A specialist maker sells through prosthetics clinics, which fit its products and look after them. It needs a right myoelectric hand in the medium adult size, with five motorised digits and a powered thumb turn, on its forearm socket. The wearers have lost a hand below the elbow, and want to pinch, carry and work two-handed all day. Yearly volume is 300.

Two muscle signals command the hand. It is worn indoors and out, gloved against splashes, and must stay on the arm without straps. The reference limb is 75 mm across the elbow's condyles and 64 mm above them; each wearer brings a scan. The hand comes off at a standard electric quick-disconnect wrist: 36 mm body, 45 x 2.5 mm flange, M3 screws at (±7, 12) and (0, -14) mm from its axis. Supply is 7.4 V. The charger gives 8.4 V through a 3.5 x 1.35 mm DC plug, and must be cut off from everything that touches the wearer.

A grip must hold when power fails. Where force and speed conflict, force comes first.

| Need | Target |
|---|---|
| Wrist face to middle fingertip | 200 mm at most |
| Width over the knuckles | 95 mm at most |
| Mass with socket and battery | 710 g |
| Pinch, thumb against two fingers | 10.8 N (0.55 kg a fingertip) |
| Weight hung next to the knuckles | 32 kg on any finger, 90 kg on the hand |
| Full closing, unloaded | 1.2 s |
| One charge | 300 full grips in 16 h |
| Push at the open thumb's tip that swings it aside | 25 N at most |
| Changing a finger at the clinic | 15 min, hand tools |
| Factory cost | 6,000 euros |

## Design

**What a pinch and a shopping bag ask**

A pad sits 83 mm from its knuckle and 37 mm from the second joint, which on average bends 1.09 times as far as the knuckle. So 5.4 N on a straight finger asks about 5.4 x (83 + 1.09 x 37) = 0.67 Nm of the knuckle drive. The thumb faces two fingers over 81.2 mm: 10.8 x 0.0812 = 0.88 Nm. That sizes the drive.

Hung weight sizes the structure. 32 kg is 314 N, acting 14 mm along the first link, which puts 4.4 Nm on the knuckle's gearing. On the open middle finger the same force acts about 114 mm above the wrist face and bends the hand with 33 Nm.

**Where five motors go**

The motors could stand in the palm and pull cords. But the thumb's turning motor lies there, up to 22 mm above the wrist face, and the ring finger's seat above it begins at 60 mm. That leaves 38 mm for a 40 mm gear motor. A clinic would also have to reset cords whenever it changed a finger.

So each motor rides in its own first link, and a digit becomes a module. The 10 x 40 mm unit starts 7.5 mm below the pivot and ends 32.5 mm above it, which the shortest link, 36.5 mm, just takes. Digits are 15 mm wide at a pitch of 18.5 to 22.5 mm.

**Holding on without current**

Spur gears would waste less, but each motor would then need a brake, and 4 mm remain behind the motor in the little finger. A single-start worm does both jobs. Its lead angle is atan(0.7 / 8.1) = 4.9°, below the 7° friction angle of greased steel on bronze. It walks round a fixed sector of a 25-tooth wheel, driven through a 1:1 mitre pair. The worm is hardened 420 steel; the sector is phosphor bronze, and is the wear part. All six drives use the same worm, which keeps tooling and stock cheap.

**Force before speed**

The 64:1 planetary head and the worm make 1600:1. With efficiencies of 0.73, 0.92 and 0.3, the motor's rated 2 mNm gives 0.64 Nm. At the 0.74 A current limit it gives 1.2 Nm. A pinch therefore lies above the rated torque but inside the peak. The controller ends a stall within 0.3 s and the worm keeps the grip.

At 13,300 rpm the digit moves at 13,300 x 6 / 1600 = 50°/s, so 90° takes 1.8 s. Closing in 1.2 s needs about 1060:1, which leaves 0.8 Nm at the limit, less than the thumb's 0.88. I keep 1600:1 and miss the time.

**Bending the tip without a second motor**

A second gear motor in each finger would add 4 x 17 = 68 g. Instead a doubled cord runs from an off-centre pin in the fixed sector, round a polished guide, to the tip. Closing the knuckle by 90° draws 10.2 mm of cord and bends the tip 98°; a spring straightens it. The tip has room for 108°, so the knuckle's stop acts first. A shoulder on the link takes a backward push on an open tip off the cord.

**A thumb that turns and gives way**

Worm, coupling, head and motor in one line would reach 39.5 mm from the wrist axis, far past the base plate's radius of 22.4 mm. I fold the line: the motor lies above its 16:1 head, and three spur gears in a small case join them at 4:1. The coupling slides on the head's shaft, so the worm's thrust (0.98 Nm / 8.75 mm = 112 N) stays in the worm's own bushes.

A locked thumb would pass every knock into its gears. Two disc springs clamp its wheel: 1320 N x 0.12 x 10.7 mm = 1.7 Nm. That is 18 N at the open thumb's pad, and well above the drive's 0.98 Nm.

**Metal carries, nylon covers**

A load-bearing nylon shell would be light, but PA12 has about a tenth of the yield strength of 7075-T6. So a milled seat bar, frame and base plate take the load to the wrist, and the covers carry none of it. The 33 Nm over 21.5 mm between the frame's screws puts 1.5 kN on the front M3, or 305 MPa. I estimate peaks of 370 MPa in the frame and 485 in a corner of the seat bar, still to be tested. Because a dropped load can hurt, both need the usual 1.5 against yield. 7075 yields at 503 MPa and would leave 1.36 and 1.04, so frame and bar are of titanium Ti-6Al-4V. It yields at about 830 and gives 2.2 and 1.7, for 35 g more. The base plate is 7075. Milling asks for open pockets and rounded inside corners.

Covers, links, tips and a switch holder are fourteen different nylon shapes. Moulds for them would have to be paid off over 300 hands a year, so they are printed from nylon powder. That allows curved walls and undercuts. Small pin holes are drilled through after printing.

**Staying on the arm, and charging safely**

The inner cup has two wings that spring 5.5 mm each over the condyles. A separate shell around it carries the wrist. Both follow the scan, which printing does without tools. The battery sits in the shell, because the palm is full and 50 g weighs less on the arm nearer the elbow.

Five digits at 0.39 A for 3.6 s, plus a 0.3 s stall at 0.74 A each at both ends, use 9.2 As a grip. 300 grips take 0.77 Ah and 16 h of standby at 20 mA take 0.32, so I choose a 1.3 Ah pack. Putting in the charger's plug works a two-pole changeover contact that cuts off both leads of hand and electrodes.

**Getting current past a moving knuckle**

A wire pair bent at every grip would be simple, but would have to flex beside the worm's housing. Two spring contacts on a track board carry the motor current instead, and each finger's pair then runs still from its block to the control board. The thumb's pair has a slack loop for the turn.

**Putting it together and taking it apart**

Each digit is built and tested alone. The thumb's worm drive goes on the base plate first, then thumb, frame, wrist half, seat bar and board, then the fingers and last the covers. To change a finger, the clinic takes off both covers, held by three screws, pulls one plug and undoes one M3 screw.

**Check against the brief**

- Length: met, 181 of 200 mm. Width: met, about 83 of 95 mm.
- Mass: missed. I estimate 841 g, of which the hand is 561. I know no cheap way to lose 131 g; is that acceptable?
- Pinch: to be tested. On paper it takes 0.67 and 0.88 Nm against a 1.2 Nm peak, which rests on assumed efficiencies; the glove's resistance must be measured and added.
- Hung weight: to be tested, wrist included. On paper the bar has 1.7 against yield and the frame 2.2, but its front M3, in A2-70 stainless, only 450 / 305 = 1.48, so the frame's screws must be class 12.9. The printed link that takes the weight, and 90 kg on the hand, must still be worked out. 32 kg may mark a flank of the bronze sector, so the pressure there must be worked out too.
- Closing time: missed, 1.8 s. If the pinch test bears out the efficiencies, 40:1 heads, probably made to order, could close the fingers in 1.15 s, slower last tenth included, with 1.2 x 40 / 64 = 0.75 Nm. Both pass narrowly and before friction, so time and pinch must be tested with them. Would 1.6 s do for the thumb, which needs its 64:1?
- Grip without power: to be tested with fresh grease and shaking. On paper the worm locks at a friction of 0.12.
- One charge: to be tested. I reckon 1.1 of 1.3 Ah, without turns of the thumb. One each way per grip adds about 0.15, which leaves too little for cold or age; the pack may have to grow.
- Thumb push: met between the stops, 18 N, once the clutch nut is set to 1.7 Nm. Missed at either end of the turn, where a push toward the stop meets a fixed pin and the thumb can't give. The stop must give way too, yet still halt the drive, so that the thumb finds its ends again after a slip. Beside the clutch's 18 N it may take only 7 N, or 0.66 Nm, so the turn's current limit must fall until the drive peaks at about 0.5 Nm instead of 0.98; whether that turns the gloved thumb, and the room beyond each end, must still be checked.
- Finger change: four screws and a plug; the time is to be tested.
- Wrist, supply and charger plug: met, with a 36 mm body, 45 x 2.5 mm flange, M3 screws at the places asked, two cells for 7.4 V and a 3.5 x 1.35 mm socket. Charger cut-off: to be tested. A contact in the plus lead alone would leave hand and electrodes joined to the charger's minus, so I specify a two-pole one that parts both leads. Its supplier must still confirm that it fits the socket's 14 mm body.
- Hold on the arm: to be tested on wearers.
- Two muscle signals: two electrodes reach the control board; how they choose a grip or turn the thumb must be worked out.
- Splashes: to be tested with the glove. Without it the hand is not watertight. The battery hatch needs a seal wherever the glove doesn't cover it.
- Cost: not costed; quotes and assembly time must be added up against the 6,000 euros. Printing without moulds, one worm for six drives and bought motors and wrist serve it; two milled titanium parts work against it.

Two weak spots remain. The sliding contacts' life is unknown, and must be found by cycling them under motor current. And there are no encoders, so the controller must reckon each digit's travel from voltage, current and time, and slow it before its stop.

The faster finger heads, the class 12.9 frame screws, the hatch's seal and the thumb's yielding stop, with its lower current limit, aren't in the model that follows. That stop, the frame's screws and the charger's cut-off must be settled before release. Mass and closing time wait for your answers.

design.py (build123d, millimetres) builds the pieces and their assembly, and ends with product, the parts list, where each made piece names the folder of its shop programs. Its other words: bodies: what moves as one, the first standing still; joins: how the copies of a body hold; joints: a tree, each at 0 in the pose drawn; stops: copies that meet at the end of a range; couples: gears, screws, belts and cables; springs: their two ends; cables: drawn only; order: each copy with the way it comes from, and how far; show: about six seconds of the product at work; stands: false if it is held, hung or bolted down; mounted: what a wall, door or bench holds; yearly: how many are made in a year; spec: the ratings, loads, sizes and flows of such a product; drives: what moves each axis; tools: tool points with their payload; harnesses: wires and cables with their ends, holds and runs, cut to length. Part 1 of 4:

FILE: design.py
"""Right myoelectric hand with five motorised digits and a powered thumb turn, on its forearm socket."""

import math
from bisect import bisect
from itertools import accumulate

from build123d import *


CUT, KEEP = Mode.SUBTRACT, Mode.INTERSECT

# ---------------------------------------------------------------- Layout
# Hand: z = 0 under the base plate, +x toward the thumb, +y toward the back of the hand.
SOCKET_LENGTH = 245  # from the tips of the elbow wings
WRIST_GAP = 6
FINGERS = ("little", "ring", "middle", "index")
DIGITS = (*FINGERS, "thumb")
SEATS = {"little": (-30.5, -4.5, 60), "ring": (-12, -3.5, 65), "middle": (8, -3, 70), "index": (30.5, -5.5, 67.5)}  # screw, on the seat's face
LINK_LENGTH = {"little": 36.5, "ring": 42.5, "middle": 46, "index": 46, "thumb": 46}
LINK_LEAN, TIP_LEAN = 20, 10  # with the hand open
KNUCKLE_RANGE, THUMB_RANGE, TURN_RANGE = 90, 78, 95  # the thumb meets the fingertips within 60; unturned, it presses its pad flat on the index before its stop
TIP_RATIO, TIP_SWING = 1.09, 108  # the tip has room to go further than the tendon takes it, so the knuckle stops first
THUMB_X, THUMB_LEAN = 17, 10  # the axis that the thumb turns about
THUMB_PIVOT, THUMB_DROOP = (14.5, 0, 31), 10  # the thumb's knuckle, from the middle of the thumb wheel
RUN, GAP = 0.04, 0.3  # running play of machined fits; room round printed pieces
PRESS, HARD_PRESS = 0.02, 0.012  # interference in aluminium and titanium, and of hardened steel in hardened steel
BOND = 0.03  # play of a seat that retaining compound fills

# ---------------------------------------------------------------- Gearing
MODULE, WHEEL_TEETH, WHEEL_W, BACKLASH = 0.7, 25, 4, 0.05
THICKENING = 0.25  # the bronze teeth are thicker, and the steel thread is thinner, by so much
WORM_D, WORM_L, WORM_BORE, WORM_LEAD, WORM_FACE_D, WORM_CONE = 9.5, 7.4, 3, 2.2, 6, 1
WORM_MOUTH, SHAFT_BREAK = 0.15, 0.1  # chamfers: the shaft's shoulder lands on the worm's flat face, from 3.3 to 3.75 across
WORM_PITCH_D = WORM_D - 2 * MODULE
LEAD_ANGLE = math.degrees(math.atan(MODULE / WORM_PITCH_D))  # 4.9 degrees: the worm locks, and holds a grip without current
CENTRES = (WORM_PITCH_D + MODULE * WHEEL_TEETH) / 2
WHEEL_D, WORM_ROOT_R, HOB_R = 19.1, WORM_PITCH_D / 2 - 1.4 * MODULE, WORM_PITCH_D / 2 + 1.25 * MODULE  # the hob hollows the wheel's roots and flanks round the worm
BUSH_D, BUSH_L, BUSH_FLANGE_D, BUSH_FLANGE_T = 5, 2, 6, 0.5
BUSH_NOSE = (0.1, 0.4)  # the taper that leads a bush into its seat
DRIVE_BORE, END_BORE, BUSH_PLAY = 4, 2.5, 0.05  # pressing a bush in takes 0.01 of the play
LIMB_IN = WORM_L / 2 + 0.05 + BUSH_FLANGE_T  # 0.1 of end play
LIMB_OUT = LIMB_IN + BUSH_L
STUB_D, STUB_FLAT, STUB_FROM, STUB_TO = 2, 0.75, 9.8, 12.6  # the worm shaft's driven end
MITRE_MODULE, MITRE_TEETH, MITRE_FACE, MITRE_BACK, MITRE_HUB_D, MITRE_WAY_D = 0.4, 16, 1.4, 5.2, 4.5, 7.5
MITRE_BUSH_L, MITRE_GAP = 1.5, 0.1  # the bush takes the driving mitre's side load and its thrust off the gearbox, whose shaft is pulled out while the mitre is bonded
MOTOR_D, BARE_MOTOR_L, MOTOR_HEAD_L, MOTOR_CAP_D, MOTOR_CAP_L = 10, 24, 16, 8, 2.5  # catalogue sizes: motor 10 x 24, three-stage gearbox 10 x 16
MOTOR_L, MOTOR_HEAD_RATIO = BARE_MOTOR_L + MOTOR_HEAD_L, 64

# ---------------------------------------------------------------- Knuckle: origin on the pivot, +z away from the palm, points as (y, z)
DIGIT_W = 15
BLOCK_FRONT, BLOCK_BACK, BLOCK_BASE, BLOCK_TOP, BLOCK_ROUND = -7.5, 13, -23, -1.5, 4
BLOCK_SLOPE = ((BLOCK_FRONT, -9), (-4.7, BLOCK_TOP))
CHEEK_ANGLE = 42  # the cheeks' edge, which the open digit's fairing just clears
POCKET_W, POCKET_BASE, POCKET_FLOOR, POCKET_DEEP, POCKET_STEP = 12.8, -19, -0.7, -4.6, -7.6
SLOT_END = -10
WHEEL_SCREW, WHEEL_SCREW_X, WHEEL_SCREW_HOLE = (-3.2, -5.3), 5.3, 2.05
TENON_W, TENON_Y, TENON_L, THUMB_TENON_L = 7, (-1.5, 5), 8.5, 2.7
THUMB_BASE = -21.5  # the thumb's block is shorter, which leaves metal for the carrier's arm behind it
WIRE_WAY, WIRE_WAY_D, SLEEVE_D, SLEEVE_L = (-4.5, -2.8), 2.5, 2.6, 3.4  # (x, y)
PLUG_WAY_D, GRIP_L = 4.4, 2  # the carrier passes the thumb's plug, 4.1 over its corners; a slit sleeve then grips the pair
ROD_D, ROD_HEAD_D, HUB_R, LUG_R = 2.5, 3.6, 3, 3.4
EYE_R, EYE_W, EYE_PLAY, EYE_ROOM_Z = 2.4, 7, 0.1, -5.6  # the block's two eyes on the rod, between sector and bracket
EYE_FOOT, EYE_SLANT = -6.3, 35  # the gusset behind each eye
ANCHOR, ANCHOR_D, ANCHOR_HOLE, HORN_TOP = (6.5, 3.1), 1.5, 1.55, 4.6  # the tendon's pin, which turns in a horn of the sector
ANCHOR_SLOT_W, ANCHOR_SLOT = 1.6, (1.6, 1.2)  # its front end and floor
TRACK_R, TRACK_BOARD_R, TRACK_BOARD_T = (4.9, 6.7), 8.1, 0.6  # sliding contacts
TRACK_W, TRACK_SPAN = 1.2, (20, 120)  # degrees from -z toward the back
TRACK_PADS = ((-3.5, -15), (-2.2, -15))

# ---------------------------------------------------------------- First link: origin on the pivot, +z along the link
MOTOR_Y, MOTOR_Z = STUB_FROM + MITRE_BACK, MITRE_BACK + MITRE_GAP - CENTRES
BRACKET_W, SEAT_WALL, SEAT_FLOOR_T, SEAT_ROUND = 10, 0.9, 1.3, 1.5
LIMB_WALL, CHAMBER_TOP = 1.25, 3.5 - CENTRES
LIMB_Z = (-CENTRES - BUSH_D / 2 - LIMB_WALL, -CENTRES + BUSH_D / 2 + LIMB_WALL)
SEAT_FLOOR = MOTOR_Z - SEAT_FLOOR_T
TOE_TOP = -7.2  # each cheek of the bracket ends in a toe, which stops the opening digit on the floor of the block's well
TOE = [((POCKET_DEEP + z * math.sin(math.radians(LINK_LEAN))) / math.cos(math.radians(LINK_LEAN)), z) for z in (TOE_TOP, SEAT_FLOOR)]
BOX_W, BOX_BACK, BOX_TOP, BOX_ROUND, CHAMBER_W, BOX_WALL_END = 11.3, 7.5, -7.9, 4, 9.7, -13.8  # the bracket's box round the worm
PLATE_Z, PLATE_T, PLATE_NOTCH = 4, 0.8, (8.4, 11.2)
PLATE_TOP = PLATE_Z + PLATE_T
LINK_BACK, FLANGE_FRONT, FLANGE_TOP = 22.3, 2.8, 10.3
LINK_SCREWS, LINK_SCREW_Z = ((-3.55, 4.4), (3.55, 4.4)), 8.8
TAB_ANGLES, TAB_W, TAB_R, TAB_TOP = (50, 130), 4, 6.4, 9.4  # two tabs of the bracket rise into the flange behind the motor
TAB_SCREW_Z, TAB_SCREW_L, TAB_PAD_W, TAB_PAD_R = 7.8, 2.5, 5.6, 7.7  # a screw through a pad of the flange into each tab
MOTOR_FLOAT = 0.25  # more room before and behind the motor, so that a loaded link bends clear of it
FAIRING_CENTRE, FAIRING_WALL = (8.4, -4.5), 0.9
WIPER_Y, WIPER_Z, WIPER_T, WIPER_TOUCH = (-0.3, 7.3), (-7.6, -3.9), 1, 0.6
LEAD_WAY_ANGLE, LEAD_WAY_R = 32, 5.7  # the groove for the motor's pair
TENDON_Y, TENDON_D = 9, 0.7
JOINT_Y, TONGUE_R, TONGUE_W, TONGUE_ROUND, GROOVE_W, JOINT_PIN_D = 13.5, 6.5, 8.6, 0.8, 3.2, 2
TIP_STOP, TIP_STOP_ROUND = 5.2, 0.5  # the shoulder at the tongue's back, on which the open tip's fork lands
GUIDE_Y, GUIDE_BACK, GUIDE_D, GUIDE_GAP, GUIDE_LUG_R, GUIDE_LUG_L = 7.65, 6.7, 3, 3.8, 2.9, 12  # the polished pin that the tendon runs round
TENDON_RIB, THUMB_PANEL, THUMB_PANEL_X = (3.4, 6.2), (5.4, 17, 32), 5.95  # the rib's width and front; the panel's width and ends
SMALL_PIN_D = 1  # pin holes are printed to size; the fitter runs a drill through them

# ---------------------------------------------------------------- Tip: origin on the second joint, +z along the tip
FORK_R, FORK_END, FORK_DISH_D, JOINT_PIN_L = 5.3, 9, 5, 14
TANG_W, TANG_Y, TANG_END, THUMB_TANG_Y, THUMB_TANG_END = 6.4, (-3.2, 3.8), 26, (-4.6, 3.8), 22
TIP_SCREWS, TIP_SCREW_X = ((-0.8, 14.2), (-0.8, 19.1)), (5.4, 5)
THIMBLE_D, THIMBLE_L, CRADLE_SLANT, TENDON_SLOT_W = 2.5, 3, 20, 2  # the tendon's sleeve lies in a cradle in each wall of its slot
THUMB_PINS, THUMB_BOSS_R = ((1.4, 6), (-2.8, 6.4)), 5
SPRING_PINS = ((3.2, 3.1), (2.5, 24.4))  # in the link, in the fork
SPRING_D, SPRING_WIRE, SPRING_COILS, SPRING_FREE, SPRING_TENSION = 2.8, 0.4, 38, 18, 1  # initial tension in N; it pulls 2 N on the open finger and 4.8 N in the fist
SPRING_FITTED, SPRING_SWING = math.dist(*SPRING_PINS) - SMALL_PIN_D, 4.3  # it swings outward about the fork's pin as the tip bends
PAD_D, PAD_T = 7.6, 0.8
FINGER_PAD, THUMB_PAD = (-3.7, 35.2, 45), (-0.1, 35.8, 42)  # middle (y, z) and slant
FLANK_PAD, FLANK_PAD_AT = (6, 12.5, 1.5), (-3.7, 26.6, 83.5)  # the thumb's rubber for the key grip
CUFF_END, THUMB_CUFF_END = (28, 20), (28, -15)  # the shoulder behind a tip's end: z and slant
TIP_EXTRA, TIP_EXTRA_AT = {"little": 0, "ring": 0, "middle": 3, "index": 3}, 22

# Sculpted bodies, as rows of (z, x from, x to, y from, y to, y of the widest line, fullness in front, fullness behind).
LINK_ROOT_ROWS = [(FLANGE_TOP - 1, -7.35, 7.35, 5.8, 22.15, MOTOR_Y, 2.4, 2), (13, -6.75, 6.75, 6.8, 22.05, MOTOR_Y, 2.4, 2), (18, -6.5, 6.5, 7.1, 21.9, MOTOR_Y, 2.4, 2)]
FORK_ROWS = [(-6, -7.25, 7.25, -7, 7, 0, 4.5, 4.5), (3, -7.25, 7.25, -6.9, 6.7, 0, 4.5, 4), (FORK_END, -6.1, 6.1, -6.2, 6, 0, 2.6, 2.6)]
CUFF_ROWS = [FORK_ROWS[-1], (14, -5.7, 5.7, -5.5, 5.6, 0, 2.6, 2.6), (20, -5.3, 5.3, -4.9, 5.2, 0, 2.6, 2.6), (26, -5.2, 5.2, -5.3, 5, 0, 2.4, 2.5), (31, -5.1, 5.1, -6.6, 3.9, -0.8, 2.3, 2.3)]
FINGERTIP_ROWS = [(24, -4.4, 4.4, -4.1, 4.2, 0, 2.1, 2.1), (29.5, -4.5, 4.5, -5.8, 3.2, -1.3, 2.1, 2.1), (33, -4.5, 4.5, -6.9, 1, -2.9, 2.1, 2.1), (40, -4.3, 4.3, -8, -0.8, -4.4, 2.1, 2.1)]
THUMB_CUFF_ROWS = [(0.1, -6.2, 6.2, -6.8, 7.5, 0.5, 2.6, 2.4), (9, -6.1, 6.1, -6, 6.9, 0.3, 2.6, 2.6), (18, -5.5, 5.5, -5.4, 6.1, 0, 2.6, 2.6), (30.5, -4.9, 4.9, -4.6, 4.9, 0, 2.4, 2.4)]
THUMB_TIP_ROWS = [(24, -4.6, 4.6, -4.4, 3.9, 0, 2.2, 2.2), (29.5, -4.6, 4.6, -4.3, 3.8, 0, 2.2, 2.2), (40, -4.3, 4.3, -3.4, 3.3, 0, 2.1, 2.1)]
DRUM_ROWS = [(2.4, -13, 13, -10.5, 14, 1, 2, 2), (9, -11.2, 11.2, -9.8, 15, 1, 2, 2.2), (15, -10.3, 10.3, -10, 19, 1, 2.2, 3),  # its +y is the way the thumb points
             (22, -9.6, 9.6, -12, 23, 1, 4, 5), (30, -9.3, 9.3, -12, 23, 1, 4.5, 7), (47, -9.2, 9.2, -12, 23, 1, 4.5, 7)]
PALM_ROWS = [(-1, -22.4, 22.4, -22.3, 12, -3.5, 2, 2), (9, -22.4, 22.4, -22.2, 12, -3.5, 2, 2), (16, -22.8, 22.8, -21, 12, -3.5, 2, 2),
             (28, -27, 24, -15.6, 10, -2.8, 2.2, 2), (42, -32.8, 24, -9.4, 9, -1, 3, 2), (55, -37.6, 24, -5.3, 8, 1, 5, 2), (71, -38, 24, -3, 8, 2, 5, 2)]
BACK_ROWS = [(-1, -27.5, 24.3, -7, 24.2, 2, 2.4, 2.2), (10, -31.8, 26.2, -7, 24.8, 2.5, 2.4, 2.5), (24, -36.4, 29.5, -6.5, 26.2, 3, 2.6, 3),
             (42, -39.9, 34.6, -5.5, 28, 4, 3, 3.7), (61, -41.6, 39.8, -5, 29.8, 5, 4, 4.6), (78, -42, 40.8, -5, 30.4, 6, 4, 5),
             (95, -41, 40.3, -5, 30.4, 7, 4, 5.5), (112, -40.5, 39.8, -5, 30.4, 8, 4, 6)]

# ---------------------------------------------------------------- Chassis
BASE_T, BASE_R, BASE_FRONT_R, LOBE_R = 6, 22.4, 20.3, 13
TURN_Y, TURN_Z = 3, 6  # the axis of the thumb's turning worm
HOUSING_Y, HOUSING_TOP, RECESS_D = (-1, 9.5), 10, 20
WORM_PIT_W = WORM_D + 0.7  # the turning worm comes up at the back of its pit, and then goes forward into the wheel's throat
SEAT_H, BAR_BACK, SEAT_SCREW_SINK, BAR_GROOVE = 10, 17.5, 1.4, (3.6, 3.4)  # each groove passes a digit's plug, 3.0 x 2.8
WEB_Y, POST_Y, POST_W = (10.5, 13), 13.5, 6
RIB_X, STRUT_X, STRUT_HEAD_X = (-2, 3.5), (-2, 0.4), -6
STRUT_WINDOW, PLUG_WINDOW = (34, 50), (23.5, 43)  # z
STRUT_FOOT, STRUT_RAMP, STRUT_RELIEF_Y = 28, 3.5, -2  # the strut has its head's width all down its front bar
FRAME_SCREWS = ((-12.5, POST_Y), (0.5, POST_Y), (0.75, -8))
BAR_SCREWS, BAR_SCREW_SINK = (("ring", -11, POST_Y), ("middle", 9, POST_Y), ("ring", -2.8, 4.6)), 3.5  # seat level, x, y
TOP_FLANGE_X, TOP_FLANGE_Z, TOP_FLANGE_FRONT = (9, 25.5), (48.3, 53.3), -5  # y and z from the thumb wheel, along the leaning axis
PIVOT_D, PIVOT_HEAD_D, PIVOT_HEAD_T = 5, 7, 1.4
SPIGOT_D, SPIGOT_TOP, SPIGOT_FLAT, SPIGOT_FLAT_L, SPIGOT_SCREW_Z = 5, 9, 1.5, 5.2, 6.2
# The thumb's slip clutch: two nested disc springs clamp the wheel between the spigot's flange and a keyed washer
CLUTCH_FLANGE_D, CLUTCH_FLANGE_T, CLUTCH_BORE, CLUTCH_ROOM_D, CLUTCH_FACE = 15, 1, 7, 12.7, 0
CLUTCH_WASHER_T, CLUTCH_FLATS, CLUTCH_THREAD, CLUTCH_PITCH, NUT_FLATS, NUT_T = 1, 4.5, 6, 0.5, 8, 2
DISC_D, DISC_BORE, DISC_T, DISC_CONE = 12.5, 6.2, 0.7, 0.08  # DIN 2093 A 12.5, drawn as set: its free cone of 0.3 is pressed down to 660 N
NUT_TOP = CLUTCH_FACE - CLUTCH_WASHER_T - 2 * DISC_T - DISC_CONE
CLUTCH_THREAD_END = NUT_TOP + 2 * CLUTCH_PITCH
SPIGOT_SHOULDER, FOOT_Z, TURN_END_PLAY = -4.6, WHEEL_W / 2 + CLUTCH_FLANGE_T, 0.3
THRUST_BORE, THRUST_D, THRUST_L, THRUST_FLANGE_D, THRUST_T = 4, 7, 2, 9, 1  # flanged sintered bush 4 x 7 x 3
RECESS_Z, WELL_D, WELL_Z = -3, 13, SPIGOT_SHOULDER - THRUST_T
CARRIER_T, CARRIER_R, CARRIER_TOP, CARRIER_NOSE, FOOT_R, FOOT_BACK, FOOT_TOP, ARM_TOP = 4.9, 13, 46.5, 8.5, 5, 6.5, 9.3, 20
STOP_R, STOP_ANGLE, STOP_D, STOP_L, STOP_DEPTH, STOP_ROOM = 8.5, 58, 4, 10, 2.4, 0.2  # the pin that ends the turn both ways; 100 N on the open thumb's tip put 930 N on it
STOP_END = CARRIER_TOP - STOP_DEPTH + TURN_END_PLAY + 0.1
DRUM_SCREWS, DRUM_SCREW_Y = {-1: (-5.8, 44.9), 1: (-8.6, 41.7)}, 8.9  # (x, z) on the palm's side and behind
DRUM_RELIEF, DRUM_FLOOR = 6.1, 7.1
DRUM_LIP = (0.15, 1.3)  # the bead round its foot: how proud, how high
DRUM_EDGE = [(-14, 0), (13.6, 0), (14.2, 7.5), (20.3, 22, 2), (17.5, 26, 2), (0.5, 29.6, 5), (-3.4, 35, 5), (-2.6, 48), (-14, 48)]
GUARD_R, GUARD_PEGS = (10.6, 12.6), (215, 325)
# The guard goes on as a hood over the turning worm, and as a wall in front of the control board with a bay for the thumb's two pairs
GUARD_HOOD_X, GUARD_HOOD_Z, GUARD_POSTS, GUARD_WALL_T = (8.2, 27.6), (11, 11.8), (33, 130), 1.1  # the posts stand between these angles, where the drum never comes
GUARD_WALL_LINE = [(HOUSING_Y[1], HOUSING_TOP), (HOUSING_Y[1], 31, 6), (13.8, 41, 6), (13.8, 53)]  # (y, z) of its back
GUARD_WALL = [(4, HOUSING_TOP), (23.9, HOUSING_TOP), (27.6, 27), (31, 42), (35, 53), (9.5, 53), (4, 46.5), (4, 41), (14, 41, 3), (14, 23, 3), (4, 23)]  # (x, z)
COVER_WALL, SEAM = 1.5, 0.2
PALM_SCREW, PALM_BOSS_Y, PALM_EDGE = (1.2, -14.2, 30), -12.2, (4.6, 1.5)
BAY_WALL_X, BAY_FOOT, BAY_HEAD = (0.6, PALM_EDGE[1]), 34.5, 57
BACK_SCREWS, BACK_SCREW_Y = ((-21.5, 62), (19.5, 67)), 19.5
BACK_PANEL, PANEL_SEAM = [(-15, 12, 4), (13, 12, 4), (26, 42, 40), (28, 73, 4), (-30, 73, 4), (-28, 42, 40)], (0.7, 0.4)  # (x, z); the seam's width and depth
BACK_RIM_Y, THUMB_BAY_Y, VALLEY_DEPTH, WEB_TOP = 1.5, 10, 4.5, 100.5
KEY_GRIP_EDGE = [(0, 60), (7.5, 60), (7.5, 68, 30), (13, 108), (0, 108)]  # (y, z): the index's knuckle lies bare where the thumb shuts on it
SWITCH_ANGLE, SWITCH_R, SWITCH_Z, SWITCH_PANEL = 226, 21.3, 13.2, (12.8, 7.4)
SWITCH_BODY, SWITCH_KNOB, SWITCH_TRAVEL, SWITCH_SCREW_IN = (10.6, 4.6, 5), (3.6, 2.8), 3, 4

# ---------------------------------------------------------------- Thumb turning drive
SPUR_MODULE, SPUR_W, SPUR_BACKLASH = 0.3, 1.8, 0.03
PINION, IDLER, GEAR = (7, 0.4), (20, -0.4), (28, 0.4)  # teeth and shift: 4 to 1
IDLER_RISE = SPUR_MODULE * (GEAR[0] + IDLER[0]) / 2
MOTOR_RISE = IDLER_RISE + SPUR_MODULE * (IDLER[0] + PINION[0]) / 2
CASE_X, CASE_W, CASE_T, CASE_WALL, LID_T = -15.5, 11.6, 4, 1.8, 1
NOSE_D, INPUT_D, IDLER_PIN_D, IDLER_BORE = 5, 2, 2, 2.05  # motor and gearhead screw in by M5 x 0.5 noses
LID_SCREWS, EAR_SCREW, EAR_T = ((-3.7, 14.8), (3.7, 14.8)), (8.7, 2), 2.8
GEARHEAD_L, GEARHEAD_RATIO = 13, 16
COUPLING_D, COUPLING_L, COUPLING_PLAY, COUPLING_SCREW, COUPLING_CLOCK = 6, 7, 0.05, -1.7, 30
COUPLING_AT = STUB_FROM + COUPLING_L / 2

# ---------------------------------------------------------------- Control board: points as (x, z) of the hand
BOARD_Y, BOARD_T = 19, 1
VOLTS, DIGIT_AMPS, TURN_AMPS = 7.4, 0.74, 0.633  # the currents are the bridges' limits
MOTOR_VOLTS, MOTOR_RPM, MOTOR_OHMS, MOTOR_AMPS = 7.2, 13300, 8.7, 0.39  # all six motors are wound for the two-cell pack; speed without load, rated current
BOARD_EDGE = [(-21.4, 15, 2), (16, 15, 2), (28, 42, 2), (28, 49, 2), (21, 49, 1), (21, 55.4, 2), (8.2, 55.4, 2), (8.2, 49, 1), (-32.4, 49, 2), (-32.4, 45, 2)]
BOARD_SCREWS = ((-20.5, 30), (0.5, 38), (0.5, 19))
BOARD_PLUGS = {"little": (-28.5, 45.6), "ring": (-16.5, 45.6), "middle": (3.5, 45.6), "index": (23.5, 45.6), "thumb": (12.5, 19.2), "turn": (7.5, 27), "wrist": (-9.7, 29.4), "switch": (-14.6, 38)}

# ---------------------------------------------------------------- Wrist (electric quick-disconnect standard) and socket
WRIST_D, WRIST_L, WRIST_FLANGE_D, WRIST_FLANGE_T = 36, 22, 45, 2.5
WRIST_SEAMS = (-7.2, -14.2)  # between the plug's rings
WRIST_SCREWS, WRIST_SCREW_Z = ((-7, 12), (7, 12), (0, -14)), -7
WRIST_LEADS, WRIST_LEADS_D, COAX_D, COAX_L, DETENTS, LOCK_GROOVE = (-7, -6.5), 6, 7, 14, 20, (-10, -9)
RING_D, RING_L, RING_BLOCK, RING_KEYS = 48, 19, (24, 5), (-7, -13)
RING_PLUGS = {"supply": (0, 6.5), "close": (8, 0), "open": (-8, 0)}
SOCKET_WALL, CUP_WALL = 2.2, 2.2
SHELL_RIM = 56
SOCKET_LINE = [(SHELL_RIM, 48), (85, 47.4), (118, 43), (146, 36.6), (171, 31.6), (202, 27.8), (225, 26.3), (SOCKET_LENGTH, 26)]  # (z, r)
# The cup's inside, from an adult's scan: 75 across the elbow's condyles, and 64 above them, where the wings hold the arm on
LIMB_ROWS = [(z, -x, x, -front, back, 0, full, full) for z, x, front, back, full in ((-1, 34.5, 38, 31, 2), (8, 32, 38, 31, 2), (24, 37.5, 38, 38, 2.6), (40, 38, 38, 38, 2.6), (SHELL_RIM, 37.4, 37.4, 37.4, 2))]
LIMB_LINE = [(SHELL_RIM, 37.3), (78, 35.3), (98, 32.3), (110, 26), (118, 16), (121, 8)]  # (z, r) where it is round
# The brim's edge as (y, z): low in front, for the elbow's crease, and slit between each wing and the back wall
WING_ROOT, TRIM_ROUND = 49, 0.9
TRIM_LINE = [(-50, WING_ROOT), (-19, WING_ROOT, 9), (-12, 0, 9), (12, 0, 9), (17, WING_ROOT, 3.4), (24, WING_ROOT, 3.4), (21, 14, 6), (50, 14)]
ELECTRODE, ELECTRODE_AT, ELECTRODE_LEAN, MOUNT_WALL, MOUNT_SPAN = (9.5, 18, 27), (33.8, 79), 6.5, 1.2, (0.7, 5.7)
BATTERY, BATTERY_Y, BATTERY_Z, TRAY_WALL, TRAY_ROOM, TRAY_TOP = (34, 13, 52), 7.5, 146, 1.5, 0.6, 6
BATTERY_PAD, PAD_SQUEEZE = (20, 3, 36), 0.9
HATCH_W, HATCH_Z, HATCH_T, HATCH_LEDGE, HATCH_SCREW_IN = 38, (132, 220), 1.8, 1.4, 5.5
SOCKET_SCREW_Z, SOCKET_SCREW_ANGLES, SOCKET_SCREW_L, SOCKET_SCREW_HEAD, SOCKET_SCREW_HOLE = 65, (45, 135, 225, 315), 8, 6.5, 3.7
FUSE_D, FUSE_L, FUSE_X, FUSE_SINK = 3, 8, 7, 0.6  # an electrode's fuse, bonded in a groove on the battery's tray
JACK_D, JACK_L, JACK_FLANGE, JACK_AT, JACK_BACK = 14, 16, (16, 1.5), (25, 135), 3  # charging socket at (angle, z)

# ---------------------------------------------------------------- Frames
HAND = Pos(0, 0, SOCKET_LENGTH + WRIST_GAP)
TURN_AXIS = Pos(THUMB_X, TURN_Y, TURN_Z) * Rot(-THUMB_LEAN, 0, 0) * Pos(0, -CENTRES, 0)  # in the hand
THUMB_SEAT = Pos(THUMB_PIVOT) * Rot(0, 90 + THUMB_DROOP, 0) * Rot(0, 0, -90)  # on the carrier
SWITCH_SEAT = Rot(0, 0, SWITCH_ANGLE) * Plane.YZ.offset(SWITCH_R).location * Pos(0, SWITCH_Z)  # in the hand
CASE_SEAT = Plane((CASE_X, TURN_Y, TURN_Z), x_dir=(0, -1, 0), z_dir=(-1, 0, 0)).location  # in the hand
LEAD_WAY = Pos(0, MOTOR_Y) * Rot(0, 0, -LEAD_WAY_ANGLE) * Pos(0, -LEAD_WAY_R)  # in a link
ACROSS, FORWARD, BACKWARD, DOWN = Rot(0, 90, 0), Rot(90, 0, 0), Rot(-90, 0, 0), Rot(180, 0, 0)  # turn +z to +x, -y, +y, -z
TAB_SCREWS = [Pos(0, MOTOR_Y, TAB_SCREW_Z) * Rot(0, 0, angle) * Pos(TAB_PAD_R, 0, 0) * ACROSS for angle in TAB_ANGLES]  # in a link
CARRIER, CASE, SWITCH = HAND * TURN_AXIS, HAND * CASE_SEAT, HAND * SWITCH_SEAT
PIVOTS = {f: (x, y - BLOCK_FRONT, z + SEAT_H / 2 - BLOCK_BASE) for f, (x, y, z) in SEATS.items()}
KNUCKLE = {f: HAND * Pos(p) for f, p in PIVOTS.items()} | {"thumb": CARRIER * THUMB_SEAT}
LINK = {d: KNUCKLE[d] * Rot(LINK_LEAN, 0, 0) for d in DIGITS}
TIP = {d: LINK[d] * Pos(0, JOINT_Y, LINK_LENGTH[d]) * Rot(TIP_LEAN, 0, 0) for d in DIGITS}
WORM = {d: LINK[d] * Plane((0, 0, -CENTRES), x_dir=(0, 0, 1), z_dir=(0, 1, 0)).location for d in DIGITS}
WORM["turn"] = CARRIER * Plane((0, CENTRES, 0), x_dir=(0, -1, 0), z_dir=(-1, 0, 0)).location
SHAFT = {d: WORM[d] * Rot(0, 0, COUPLING_CLOCK * (d == "turn")) for d in WORM}
PAD_SEAT = {d: Pos(0, y, z + TIP_EXTRA.get(d, 0)) * Rot(slant, 0, 0) for d, (y, z, slant) in zip(DIGITS, (*[FINGER_PAD] * len(FINGERS), THUMB_PAD))}  # on the tip
MOTOR = {d: LINK[d] * Pos(0, MOTOR_Y, MOTOR_Z) for d in DIGITS}
BOARD = HAND * Plane.XZ.offset(-BOARD_Y).location
FLANK_SEAT = Pos(0, *FLANK_PAD_AT[:2]) * Rot(FLANK_PAD_AT[2], 0, 0)  # on the thumb's tip
ELECTRODES = [Rot(0, 0, a) * Pos(ELECTRODE_AT[0], 0, ELECTRODE_AT[1]) * Rot(0, -ELECTRODE_LEAN, 0) for a in (0, 180)]
PACK = Pos(0, BATTERY_Y, BATTERY_Z)
TRACK_BOARD = {d: KNUCKLE[d] * Plane.YZ.offset(-POCKET_W / 2).location for d in DIGITS}


# ================================================================ Modelling aids
def at(frame, x=0, y=0, z=0):
    """A point of a frame, seen from outside it."""
    return [round(v, 4) for v in (frame * Pos(x, y, z)).position]


def way(frame, x=0, y=0, z=0):
    """A direction of a frame, seen from outside it."""
    return [round(v, 6) for v in (frame * Pos(x, y, z)).position - frame.position]


def polar(r, degrees):
    return r * math.cos(math.radians(degrees)), r * math.sin(math.radians(degrees))


def both(width, middle=0):
    return middle - width / 2, middle + width / 2


def figure(corners):
    """A sketch through corners (u, v) or (u, v, radius)."""
    turn = sum(a[0] * b[1] - a[1] * b[0] for a, b in zip(corners, [*corners[1:], corners[0]]))
    with BuildSketch() as sketch:
        Polygon(*[tuple(c[:2]) for c in corners][:: 1 if turn > 0 else -1], align=None)
        for corner in corners:
            if len(corner) > 2:
                fillet(sketch.vertices().sort_by_distance((*corner[:2], 0))[0], corner[2])
    return sketch.sketch


def oblong(us, vs, radius=0):
    return figure([(u, v, radius)[: 3 if radius else 2] for u, v in ((us[0], vs[0]), (us[1], vs[0]), (us[1], vs[1]), (us[0], vs[1]))])


def disc(d, *centres):
    with BuildSketch() as sketch:
        with Locations(*(centres or [(0, 0)])):
            Circle(d / 2)
    return sketch.sketch


def along(axis, span, sketch, mode=Mode.ADD, frame=Location()):
    """Extrudes a sketch over a span of an axis. The sketch lies in (y, z) for x, (x, z) for y and (x, y) for z."""
    low, high = sorted(span)
    plane = {"x": Plane.YZ.offset(low), "y": Plane.XZ.offset(-high), "z": Plane.XY.offset(low)}[axis]
    place = frame * plane.location
    return extrude(sketch.moved(place), high - low, dir=Plane(place).z_dir, mode=mode)


def turned(profile, mode=Mode.ADD, frame=Location()):
    """Revolves (r, z) corners about the frame's z."""
    return revolve(figure(profile).moved(frame * Plane.XZ.location), Axis(frame), mode=mode)


def countersunk(frame, head_d, hole_d, depth):
    """A 90 degree countersunk hole, from the frame's origin down its z."""
    turned([(0, 2), (head_d / 2, 2), (head_d / 2, 0), (hole_d / 2, (hole_d - head_d) / 2), (hole_d / 2, -depth), (0, -depth)], CUT, frame)


def blend(rows, z):
    """The row at z, on curves that pass through the given rows and never overshoot them."""
    rates = [[(v - u) / (b[0] - a[0]) for u, v in zip(a, b)] for a, b in zip(rows, rows[1:])]
    slopes = [rates[0], *([2 * p * q / (p + q) if p * q > 0 else 0 for p, q in zip(a, b)] for a, b in zip(rates, rates[1:])), rates[-1]]
    k = min(max(bisect([r[0] for r in rows], z) - 1, 0), len(rows) - 2)
    h = rows[k + 1][0] - rows[k][0]
    t = (z - rows[k][0]) / h
    return [(1 + 2 * t) * (1 - t) ** 2 * a + t * (1 - t) ** 2 * h * p + t * t * (3 - 2 * t) * b + t * t * (t - 1) * h * q
            for a, b, p, q in zip(rows[k], rows[k + 1], slopes[k], slopes[k + 1])]


def section(z, x0, x1, y0, y1, mid, front, back, count):
    """Points round a row's outline, count to a quarter. Fullness 2 is an ellipse, 6 nearly square."""
    points = []
    for sx, reach, power, order in ((1, y0, front, -1), (1, y1, back, 1), (-1, y1, back, -1), (-1, y0, front, 1)):
        rays = [polar(1, k / 2) for k in range(181)][::order]
        sizes = [(abs(c) ** power + abs(s) ** power) ** (-1 / power) for c, s in rays]
        fine = [Vector((x0 + x1) / 2 + sx * (x1 - x0) / 2 * c * r, mid + (reach - mid) * s * r, z) for (c, s), r in zip(rays, sizes)]
        run = [0, *accumulate((b - a).length for a, b in zip(fine, fine[1:]))]
        for length in (run[-1] * k / count for k in range(count)):
            i = bisect(run, length) - 1
            points.append(fine[i] + (fine[i + 1] - fine[i]) * ((length - run[i]) / (run[i + 1] - run[i])))
    return points


def sculpt(rows, step, wall=0, count=6, relief=None):
    """A smooth solid through rows; with wall, the room inside it. relief(x, z) sinks its back by so many mm."""
    wires, steps = [], round((rows[-1][0] - rows[0][0]) / step)
    for k in range(steps + 1):
        z, x0, x1, y0, y1, mid, front, back = blend(rows, rows[0][0] + (rows[-1][0] - rows[0][0]) * k / steps)
        points = section(z, x0 + wall, x1 - wall, y0 + wall, y1 - wall, mid, front, back, count)
        if relief:
            points = [Vector(p.X, p.Y - relief(p.X, z) * (max(p.Y - mid, 0) / (y1 - mid)), z) for p in points]
        wires.append(Wire([Edge.make_spline(points, periodic=True, parameters=list(range(len(points) + 1)))]))
    return Solid.make_loft(wires)


def flank(module, teeth, shift, backlash, tip=1):
    """(radius, half the tooth's angle) up a 20 degree involute flank."""
    pitch, involute = module * teeth / 2, lambda a: math.tan(a) - a
    base = pitch * math.cos(math.radians(20))
    half = (module * (math.pi / 2 + 2 * shift * math.tan(math.radians(20))) - backlash) / (2 * pitch) + involute(math.radians(20))
    low, high = max(base, pitch + module * (shift - 1.25)), pitch + module * (shift + tip)
    return [(r, math.degrees(half - involute(math.acos(base / r)))) for r in (low, (low + high) / 2, high)]


def toothed(module, teeth, shift, backlash, tip=1):
    """A spur wheel's outline, with a tooth on +x."""
    side, root, step = flank(module, teeth, shift, backlash, tip), module * (teeth / 2 + shift - 1.25), 360 / teeth
    foot = side[0][1]
    with BuildSketch() as sketch:
        with BuildLine():
            for middle in (k * step for k in range(teeth)):
                for hand in (-1, 1):
                    ThreePointArc(*[polar(r, middle + hand * a) for r, a in side])
                    if side[0][0] > root + 0.001:
                        Line(polar(root, middle + hand * foot), polar(side[0][0], middle + hand * foot))
                Line(*[polar(side[-1][0], middle + hand * side[-1][1]) for hand in (-1, 1)])
                Line(polar(root, middle + foot), polar(root, middle + step - foot))
        make_face()
    return sketch.sketch


def throat_gap(z):
    """The section at z of the tooth gap on +x, as a hob of the worm's size and lead generates it."""
    pitch, screw, slope = MODULE * WHEEL_TEETH / 2, WORM_LEAD / (2 * math.pi), math.tan(math.radians(20))
    flanks = []
    for hand in (-1, 1):
        thread = lambda depth: screw * math.atan2(z, depth) + hand * (WORM_LEAD / 4 + (BACKLASH - THICKENING) / 2 - (math.hypot(z, depth) - WORM_PITCH_D / 2) * slope)
        root, deepest = (math.sqrt(r * r - z * z) for r in (HOB_R, WORM_D / 2))
        points = [Vector(CENTRES - root, thread(root), z)]
        for depth in (deepest + (WORM_ROOT_R - deepest) * k / 5 for k in range(6)):
            # each point of the thread cuts when its normal passes through the pitch point
            touch = (CENTRES - depth - pitch) * 0.002 / (thread(depth + 0.001) - thread(depth - 0.001))
            points.append(Vector(CENTRES - depth, touch, z).rotate(Axis.Z, math.degrees((thread(depth) - touch) / pitch)))
        flanks.append(points)
    left, right = flanks
    return Wire([Edge.make_line(right[0], left[0]), Edge.make_line(*left[:2]), Edge.make_spline(left[1:], parameters=list(range(6))),
                 Edge.make_line(left[-1], right[-1]), Edge.make_spline(right[:0:-1], parameters=list(range(6))), Edge.make_line(right[1], right[0])])


WHEEL_BLANK = [(WHEEL_D / 2, z) for z in both(WHEEL_W)]


def worm_wheel():
    """The throated disc of a worm wheel, right-handed like the worm, from hard-drawn CuSn8 bar. The worm bears on a line across its whole face."""
    gap = Solid.make_loft([throat_gap(k * (WHEEL_W + 0.2) / 6) for k in range(-3, 4)])
    with BuildPart() as wheel:
        along("z", both(WHEEL_W), disc(WHEEL_D))
        with PolarLocations(0, WHEEL_TEETH, 180 / WHEEL_TEETH):
            add(gap, mode=CUT)
    return wheel.part


def stepped(steps, lead=0.2):
    """The (r, z) outline of a pin from (d, z from, z to) steps. Ends and shoulders are chamfered, and a slight rise is a ramp."""
    corners, sizes = [(0, steps[0][1])], [0, *(step[0] for step in steps), 0]
    for (d, low, high), below, above in zip(steps, sizes, sizes[2:]):
        for other, z, inward in ((below, low, 1), (above, high, -1)):
            size = min(lead, (d - other) / 5)
            edge = [(d / 2, z)] if d < other else [(other / 2, z), (d / 2, z + inward * 0.4)] if d - other < 0.2 else [(d / 2 - size, z), (d / 2, z + inward * size)]
            corners += edge[::inward]
    return [*dict.fromkeys(corners), (0, steps[-1][2])]


def lead_in(frame, d, size=0.3):
    """A chamfer in the mouth of a bore that runs down the frame's z."""
    turned([(0, 0), (d / 2 + size, 0), (0, -d / 2 - size)], CUT, frame)


def mortise():
    """The seat of a knuckle block's tenon, 0.06 wider and bearing on its front; the corners are relieved for the cutter."""
    xs, ys = both(TENON_W + 0.06), (TENON_Y[0], TENON_Y[1] + 0.06)
    with BuildSketch() as sketch:
        add(oblong(xs, ys))
        with Locations(*[(x - math.copysign(0.85, x), y + 0.85 * inward) for x in xs for y, inward in zip(ys, (1, -1))]):
            Circle(1.35)
    return sketch.sketch


def arch(width, front, back):
    """A digit's section: square in front, half round behind."""
    with BuildSketch() as sketch:
        add(disc(width, (0, back - width / 2)))
        add(oblong(both(2 * width), (back - 2 * width, back - width / 2)), mode=CUT)
        add(oblong(both(width), (front, back - width / 2)))
    return sketch.sketch

# ================================================================ Knuckle
def knuckle_block(base, tenon_l, travel):
    """Its top is the closing stop, and the floor of its well the opening stop: the bracket's cheeks land flat on each."""
    top = lambda y: tuple(at(Rot(travel - KNUCKLE_RANGE, 0, 0), 0, y, BLOCK_TOP)[1:])
    cheek = -BLOCK_BACK / math.tan(math.radians(CHEEK_ANGLE))
    end = base - tenon_l
    with BuildPart() as block:
        along("x", both(DIGIT_W), figure([(BLOCK_FRONT, base), (BLOCK_BACK, base), (BLOCK_BACK, cheek), (0, 0), top(0), (*top(BLOCK_SLOPE[1][0]), 0.4), (*BLOCK_SLOPE[0], 6)]))
        along("x", both(DIGIT_W), disc(2 * (LUG_R + GAP)), CUT)
        along("z", (base, 0), oblong(both(DIGIT_W), (BLOCK_FRONT, 2 * BLOCK_BACK), BLOCK_ROUND), KEEP)
        along("x", both(TENON_W), figure([(TENON_Y[0], base), (TENON_Y[0], end + 0.4), (TENON_Y[0] + 0.4, end), (TENON_Y[1] - 0.4, end), (TENON_Y[1], end + 0.4), (TENON_Y[1], base)]))
        # room for the worm to walk round the sector
        along("y", (POCKET_FLOOR, BLOCK_BACK), oblong(both(POCKET_W), (POCKET_BASE, 5), 2.1), CUT)
        along("y", (POCKET_DEEP, POCKET_FLOOR), oblong(both(POCKET_W), (POCKET_BASE, POCKET_STEP), 2.1), CUT)
        # rod and cross screw both pass through block and sector, and so keep the sector from turning
        along("x", both(EYE_W), figure([top(-4), (-4, EYE_FOOT), (POCKET_FLOOR, EYE_FOOT), (EYE_R, EYE_FOOT + (EYE_R - POCKET_FLOOR) / math.tan(math.radians(EYE_SLANT))),
                                       (EYE_R, EYE_R, 2.3), (-1.2, EYE_R, 2.3)]))
        along("x", both(EYE_W), disc(ROD_D), CUT)
        along("z", (SLOT_END, EYE_R), oblong(both(WHEEL_W + 0.06), (BLOCK_FRONT, EYE_R)), CUT)
        along("z", (base, POCKET_BASE + 3), disc(WIRE_WAY_D, WIRE_WAY), CUT)
        # the sector's M2 cross screw
        along("x", both(DIGIT_W), disc(2, WHEEL_SCREW), CUT)
        along("x", (0, DIGIT_W), disc(WHEEL_SCREW_HOLE, WHEEL_SCREW), CUT)
        along("x", (WHEEL_SCREW_X, DIGIT_W), disc(4, WHEEL_SCREW), CUT)
    return block.part


def make_knuckle_block():
    with BuildPart() as block:
        add(knuckle_block(BLOCK_BASE, TENON_L, KNUCKLE_RANGE))
        along("y", TENON_Y, disc(3, (0, BLOCK_BASE - SEAT_H / 2)), CUT)  # M3
    return block.part


def make_thumb_block():
    with BuildPart() as block:
        add(knuckle_block(THUMB_BASE, THUMB_TENON_L, THUMB_RANGE))
        along("z", (THUMB_BASE - THUMB_TENON_L, POCKET_BASE), disc(3, (0, sum(TENON_Y) / 2)), CUT)  # M3
    return block.part


def in_sector(y, z):
    """A point of the knuckle on the sector, whose x points at the worm of the open digit and whose y to the back."""
    return tuple(at((Rot(LINK_LEAN, 0, 0) * ACROSS).inverse(), 0, y, z)[:2])


def sector_outline():
    """What is left of the toothed disc."""
    (y0, z0), (y1, z1) = BLOCK_SLOPE
    return figure([in_sector(y0 + 0.2, z0), (*in_sector(y1 + 0.05, z1 - 0.4), 0.4), (*in_sector(-HUB_R, z1 + 0.7), 1.6), (*in_sector(-HUB_R, 2.1), 2.9),
                   (-HUB_R, 3, 1.6), (-HORN_TOP, 4.9, 1), (-HORN_TOP, 12), (12, 12), (12, -10)])


def make_sector_wheel():
    with BuildPart() as wheel:
        add(worm_wheel())
        along("z", both(2 * WHEEL_W), sector_outline(), KEEP)
        along("z", both(WHEEL_W), disc(ROD_D), CUT)
        along("z", both(WHEEL_W), disc(WHEEL_SCREW_HOLE, in_sector(*WHEEL_SCREW)), CUT)
        along("z", both(WHEEL_W), disc(ANCHOR_HOLE, (-ANCHOR[1], ANCHOR[0])), CUT)
        # the tendon passes round its pin in this slot, and runs straight to the link at every angle
        along("x", (-HORN_TOP, -ANCHOR_SLOT[1]), oblong((ANCHOR_SLOT[0], 12), both(ANCHOR_SLOT_W), 0.78), CUT)
    return wheel.part


def tabs(width, rim):
    """Spokes behind the motor's axis, out to a rim of (r, z) corners."""
    ends, motor = (rim[0][1], rim[-1][1]), Pos(0, MOTOR_Y)
    with BuildPart(mode=Mode.PRIVATE) as spokes:
        for angle in TAB_ANGLES:
            along("z", ends, oblong((MOTOR_D / 2 - 1.5, MOTOR_D), both(width)), frame=motor * Rot(0, 0, angle))
        turned([(0, ends[0]), *rim, (0, ends[1])], KEEP, motor * Rot(0, 0, -90))
    return spokes.part


def make_gear_bracket():
    bottom, rail = LIMB_Z[0], CHAMBER_TOP
    shut = math.radians(LINK_LEAN + KNUCKLE_RANGE)
    stop = [((BLOCK_TOP - z * math.cos(shut)) / math.sin(shut), z) for z in (PLATE_TOP, 2)]
    with BuildPart() as bracket:
        # the box round the worm: its side walls tie the two bearing limbs against the thrust, and keep grease off the contacts
        along("y", (-LIMB_OUT, BOX_BACK), figure([*[(x, bottom, BOX_ROUND) for x in both(BOX_W)], (BOX_W / 2, BOX_TOP), (-BOX_W / 2, BOX_TOP)]))
        # cheeks with the closing stop, the opening stop and the pivot lugs
        along("x", both(BRACKET_W), figure([*stop, (-1.1, -2), (-1.1, TOE_TOP, 1.6), *TOE, (PLATE_NOTCH[1], SEAT_FLOOR), (PLATE_NOTCH[1], PLATE_TOP)]))
        along("x", both(BOX_W), disc(2 * HUB_R))
        with BuildPart():
            along("z", (SEAT_FLOOR, PLATE_Z), arch(MOTOR_D + 2 * SEAT_WALL, PLATE_NOTCH[1], MOTOR_Y + MOTOR_D / 2 + SEAT_WALL))
            fillet(edges().group_by(Axis.Z)[0].sort_by(Axis.Y)[1:], SEAT_ROUND)
        along("z", (PLATE_Z, PLATE_TOP), arch(DIGIT_W, FLANGE_FRONT + 1, LINK_BACK))
        for side in (-1, 1):
            along("z", (PLATE_Z, PLATE_TOP), oblong((side * BRACKET_W / 2, side * DIGIT_W), PLATE_NOTCH), CUT)
        add(tabs(TAB_W, [(TAB_R, PLATE_TOP), (TAB_R, TAB_TOP)]))
        for place in TAB_SCREWS:
            along("z", (-TAB_PAD_R / 2, 0), disc(1.6), CUT, place)  # M1.6
        # motor seat, and the hole that passes its mitre and takes the mitre's bush
        along("z", (MOTOR_Z, TAB_TOP), disc(MOTOR_D, (0, MOTOR_Y)), CUT)
        along("z", (SEAT_FLOOR, MOTOR_Z), disc(MITRE_WAY_D, (0, MOTOR_Y)), CUT)
        lead_in(Pos(0, MOTOR_Y, TAB_TOP), MOTOR_D)
        # slot for the sector and the block's eyes, chamber and bush seats for the worm
        along("z", (MOTOR_Z, PLATE_TOP), oblong(both(WHEEL_W + 0.2), (-10, MOTOR_Y)), CUT)
        along("z", (LIMB_Z[1], MOTOR_Z), oblong(both(WHEEL_W + 0.2), (-10, BOX_BACK + 1.6), 1.6), CUT)
        along("y", (-HUB_R, EYE_R + 0.2), oblong(both(EYE_W + EYE_PLAY), (EYE_ROOM_Z, 10), 1.05), CUT)
        along("z", (bottom, BOX_WALL_END), oblong(both(DIGIT_W), both(2 * LIMB_IN)), CUT)
        along("z", (bottom, rail), oblong(both(CHAMBER_W), both(2 * LIMB_IN), 1.55), CUT)
        along("z", (rail, rail + 1.5), oblong(both(7), both(2 * LIMB_IN), 1.6), CUT)
        along("y", (-10, 10), disc(BUSH_D, (0, -CENTRES)), CUT)
        along("x", both(BOX_W), disc(ROD_D), CUT)
        lead_in(Pos(BOX_W / 2, 0, 0) * ACROSS, ROD_D)
        along("x", (-BRACKET_W / 2, WIPER_T - BRACKET_W / 2), oblong(WIPER_Y, WIPER_Z, 1.1), CUT)
        along("z", (-1, PLATE_TOP), disc(1.25, *LINK_SCREWS), CUT)
        along("z", (0.1, PLATE_TOP), disc(1.6, *LINK_SCREWS), CUT)  # M1.6
    return bracket.part


WORM_BLANK = [(WORM_FACE_D / 2, -WORM_L / 2), *[(WORM_D / 2, z) for z in both(WORM_L - 2 * WORM_CONE)], (WORM_FACE_D / 2, WORM_L / 2)]


def worm_groove():
    """Radius and half width of the worm's groove, at its root and just outside the tip."""
    half = lambda r: WORM_LEAD / 4 + THICKENING / 2 + (r - WORM_PITCH_D / 2) * math.tan(math.radians(20))
    return [(r, half(r)) for r in (WORM_ROOT_R, WORM_D / 2 + 0.2)]


def make_worm():
    (root, narrow), (tip, wide) = worm_groove()
    end = WORM_L / 2
    groove = Solid.sweep(figure([(root, -narrow), (tip, -wide), (tip, wide), (root, narrow)]).face().moved(Plane.XZ.location),
                         Edge.make_helix(WORM_LEAD, WORM_LEAD, WORM_PITCH_D / 2), is_frenet=True)
    with BuildPart() as worm:
        turned([(WORM_BORE / 2, -end), *WORM_BLANK, (WORM_BORE / 2, end)], frame=Rot(0, 0, 40))
        for turn in range(-3, 3):
            add(groove.moved(Pos(0, 0, turn * WORM_LEAD)), mode=CUT)
        lead_in(Pos(0, 0, end), WORM_BORE, WORM_MOUTH)
    return worm.part


WORM_SHAFT = stepped([(END_BORE - BUSH_PLAY, -LIMB_OUT, 0.2 - WORM_L / 2), (WORM_BORE - RUN, 0.2 - WORM_L / 2, 1 - WORM_L / 2), (WORM_BORE + HARD_PRESS, 1 - WORM_L / 2, WORM_L / 2),
                      (DRIVE_BORE - BUSH_PLAY, WORM_L / 2, STUB_FROM), (STUB_D, STUB_FROM, STUB_TO)], SHAFT_BREAK)
BUSH = [(0, -BUSH_L), (BUSH_D / 2 - BUSH_NOSE[0], -BUSH_L), ((BUSH_D + PRESS) / 2, BUSH_NOSE[1] - BUSH_L), ((BUSH_D + PRESS) / 2, 0), *stepped([(BUSH_FLANGE_D, 0, BUSH_FLANGE_T)], 0.1)[1:]]
KNUCKLE_ROD = stepped([(ROD_D - RUN, -DIGIT_W / 2, EYE_W / 2), (ROD_D + PRESS, EYE_W / 2, BOX_W / 2), (ROD_HEAD_D, BOX_W / 2, DIGIT_W / 2)], 0.3)
MITRE_BUSH = stepped([(MITRE_WAY_D - BOND, -MITRE_BUSH_L, 0)], 0.15)


def make_worm_shaft():
    with BuildPart() as shaft:
        turned(WORM_SHAFT)
        along("z", (STUB_FROM, STUB_TO), oblong((STUB_FLAT, STUB_D), both(STUB_D)), CUT)
    return shaft.part


def bush(bore):
    with BuildPart() as piece:
        turned(BUSH)
        along("z", (-BUSH_L, BUSH_FLANGE_T), disc(bore), CUT)
    return piece.part


def make_drive_bush():
    return bush(DRIVE_BORE)


def make_end_bush():
    return bush(END_BORE)


def make_mitre_bush():
    with BuildPart() as piece:
        turned(MITRE_BUSH)
        along("z", (-MITRE_BUSH_L, 0), disc(MITRE_HUB_D), CUT)
    return piece.part


def make_knuckle_rod():
    with BuildPart() as rod:
        turned(KNUCKLE_ROD)
    return rod.part


def make_knuckle_fairing():
    y, z = FAIRING_CENTRE
    root, rim = [tuple(at(Rot(0, 0, CHEEK_ANGLE - LINK_LEAN), GAP, -r)[:2]) for r in (0, 30)]
    with BuildPart() as fairing:
        for wall, mode in ((0, Mode.ADD), (FAIRING_WALL, CUT)):
            width, back = DIGIT_W - 2 * wall, LINK_BACK - wall
            along("z", (z, PLATE_Z), arch(width, -5, back), mode)
            revolve(arch(width, y, back).moved(Pos(0, 0, z)), Axis((0, y, z), (-1, 0, 0)), 90, mode=mode)
            along("z", (0, y + 5), arch(width, 0, back - y), mode, Pos(0, -5, z) * BACKWARD)
        with BuildSketch(Plane.YZ):
            add(figure([root, rim, (30, rim[1]), (30, PLATE_Z), (1, PLATE_Z), (-1, 3.2)]))
            Circle(LUG_R)
        extrude(amount=DIGIT_W, both=True, mode=KEEP)
        along("x", both(DIGIT_W), disc(ROD_D + 0.1), CUT)
        along("x", (0, DIGIT_W), disc(ROD_HEAD_D + 0.1), CUT)
    return fairing.part


def track_board_outline():
    top = polar(TRACK_BOARD_R, 34)
    with BuildSketch() as sketch:
        Circle(TRACK_BOARD_R)
        add(figure([(2.4, top[1]), (10, top[1]), (10, -10), (POCKET_FLOOR + 0.1, -10), (POCKET_FLOOR + 0.1, -2.6), (2.4, -2.6, 1.5)]), mode=KEEP)
        add(figure([(POCKET_FLOOR + 0.1, -5), (5, -5), (5, POCKET_BASE + 2.2, 1), (POCKET_DEEP, POCKET_BASE + 2.2), (POCKET_DEEP, POCKET_STEP - 2.2), (POCKET_FLOOR + 0.1, POCKET_STEP - 3.2, 1)]))
    return sketch.sketch


def make_track_board():
    with BuildPart() as board:
        along("z", (0, TRACK_BOARD_T), track_board_outline())
    return board.part


# ================================================================ Links and tips
def fork_cheek(room=0):
    """A fork's cheek from the side."""
    with BuildSketch() as sketch:
        Circle(FORK_R + room)
        add(figure([(-FORK_R - room, 0), (FORK_R + room - 0.2, -1.4), (FORK_R + room + 1.6, 4.5), (FORK_R + room + 1.6, FORK_END + 3), (-FORK_R - room, FORK_END + 3)]))
    return sketch.sketch


def tang(ys, room=0):
    """The section that a tip is screwed onto; the screws draw the tip against its +x side."""
    return oblong((-TANG_W / 2 - room, TANG_W / 2), (ys[0] - room, ys[1] + room), 1.5)


def motor_bore():
    with BuildSketch() as sketch:
        with Locations((0, MOTOR_Y)):
            SlotCenterToCenter(2 * MOTOR_FLOAT, MOTOR_D + 0.2, 90)
    return sketch.sketch


def motor_room():
    """The motor's bore in a first link, and the groove for its pair."""
    along("z", (PLATE_TOP, MOTOR_Z + MOTOR_L + 0.2), disc(MOTOR_D, (0, MOTOR_Y)), CUT)
    along("z", (PLATE_TOP, MOTOR_Z + MOTOR_L - MOTOR_CAP_L + GAP), motor_bore(), CUT)
    along("z", (PLATE_TOP, MOTOR_Z + MOTOR_L), oblong(both(2.1), (-0.75, 1.5), 0.6), CUT, LEAD_WAY)
    along("y", PLATE_NOTCH, figure([(-6.6, PLATE_TOP), (-6.3, PLATE_TOP + 2), (-3.4, FLANGE_TOP + 1.5), (-2.4, FLANGE_TOP + 1.5), (-2.4, PLATE_TOP)]), CUT)


def link_body(length, last_row):
    """Flange and tube of a first link."""
    rows = [*LINK_ROOT_ROWS, (length - 6, -6, 6, 7.5, 21.3, MOTOR_Y, 2.6, 2.1), last_row]
    with BuildPart() as link:
        along("z", (PLATE_TOP, FLANGE_TOP), arch(DIGIT_W, FLANGE_FRONT, LINK_BACK))
        fillet(link.edges().filter_by(Axis.Z).group_by(Axis.Y)[0], 2.5)
        fillet(link.edges().group_by(Axis.Z)[-1], 0.7)
        add(sculpt(rows, 4))
        # The front screws hold the flange down in a grip, and the tabs against a push on the back: 50 N at the second joint put 60 N on each tab's screw.
        add(tabs(TAB_PAD_W, [(TAB_PAD_R, PLATE_TOP), (TAB_PAD_R, FLANGE_TOP + GAP, 0.9)]))
        add(tabs(TAB_W + GAP, [(TAB_R + GAP, PLATE_TOP), (TAB_R + BOND, PLATE_TOP + 0.8), (TAB_R + BOND, TAB_TOP + GAP)]), mode=CUT)
        for place in TAB_SCREWS:
            countersunk(place, 3, 1.8, 2)
        along("z", (PLATE_TOP, FLANGE_TOP), disc(1.8, *LINK_SCREWS), CUT)
        for x, y in LINK_SCREWS:
            along("z", (LINK_SCREW_Z, FLANGE_TOP + 1), oblong(both(3.4, x), (0, y + 1.7), 1.6), CUT)
    return link.part


def guide_lug(room=0):
    """A lug of the tendon's guide from the side, as the shut tip sees it."""
    _, y, z = at(Rot(-TIP_LEAN - TIP_SWING, 0, 0), 0, GUIDE_Y - JOINT_Y, -GUIDE_BACK)
    return arch(2 * (GUIDE_LUG_R + room), -GUIDE_LUG_L, GUIDE_LUG_R + room).moved(Pos(y, z) * Rot(0, 0, -90))
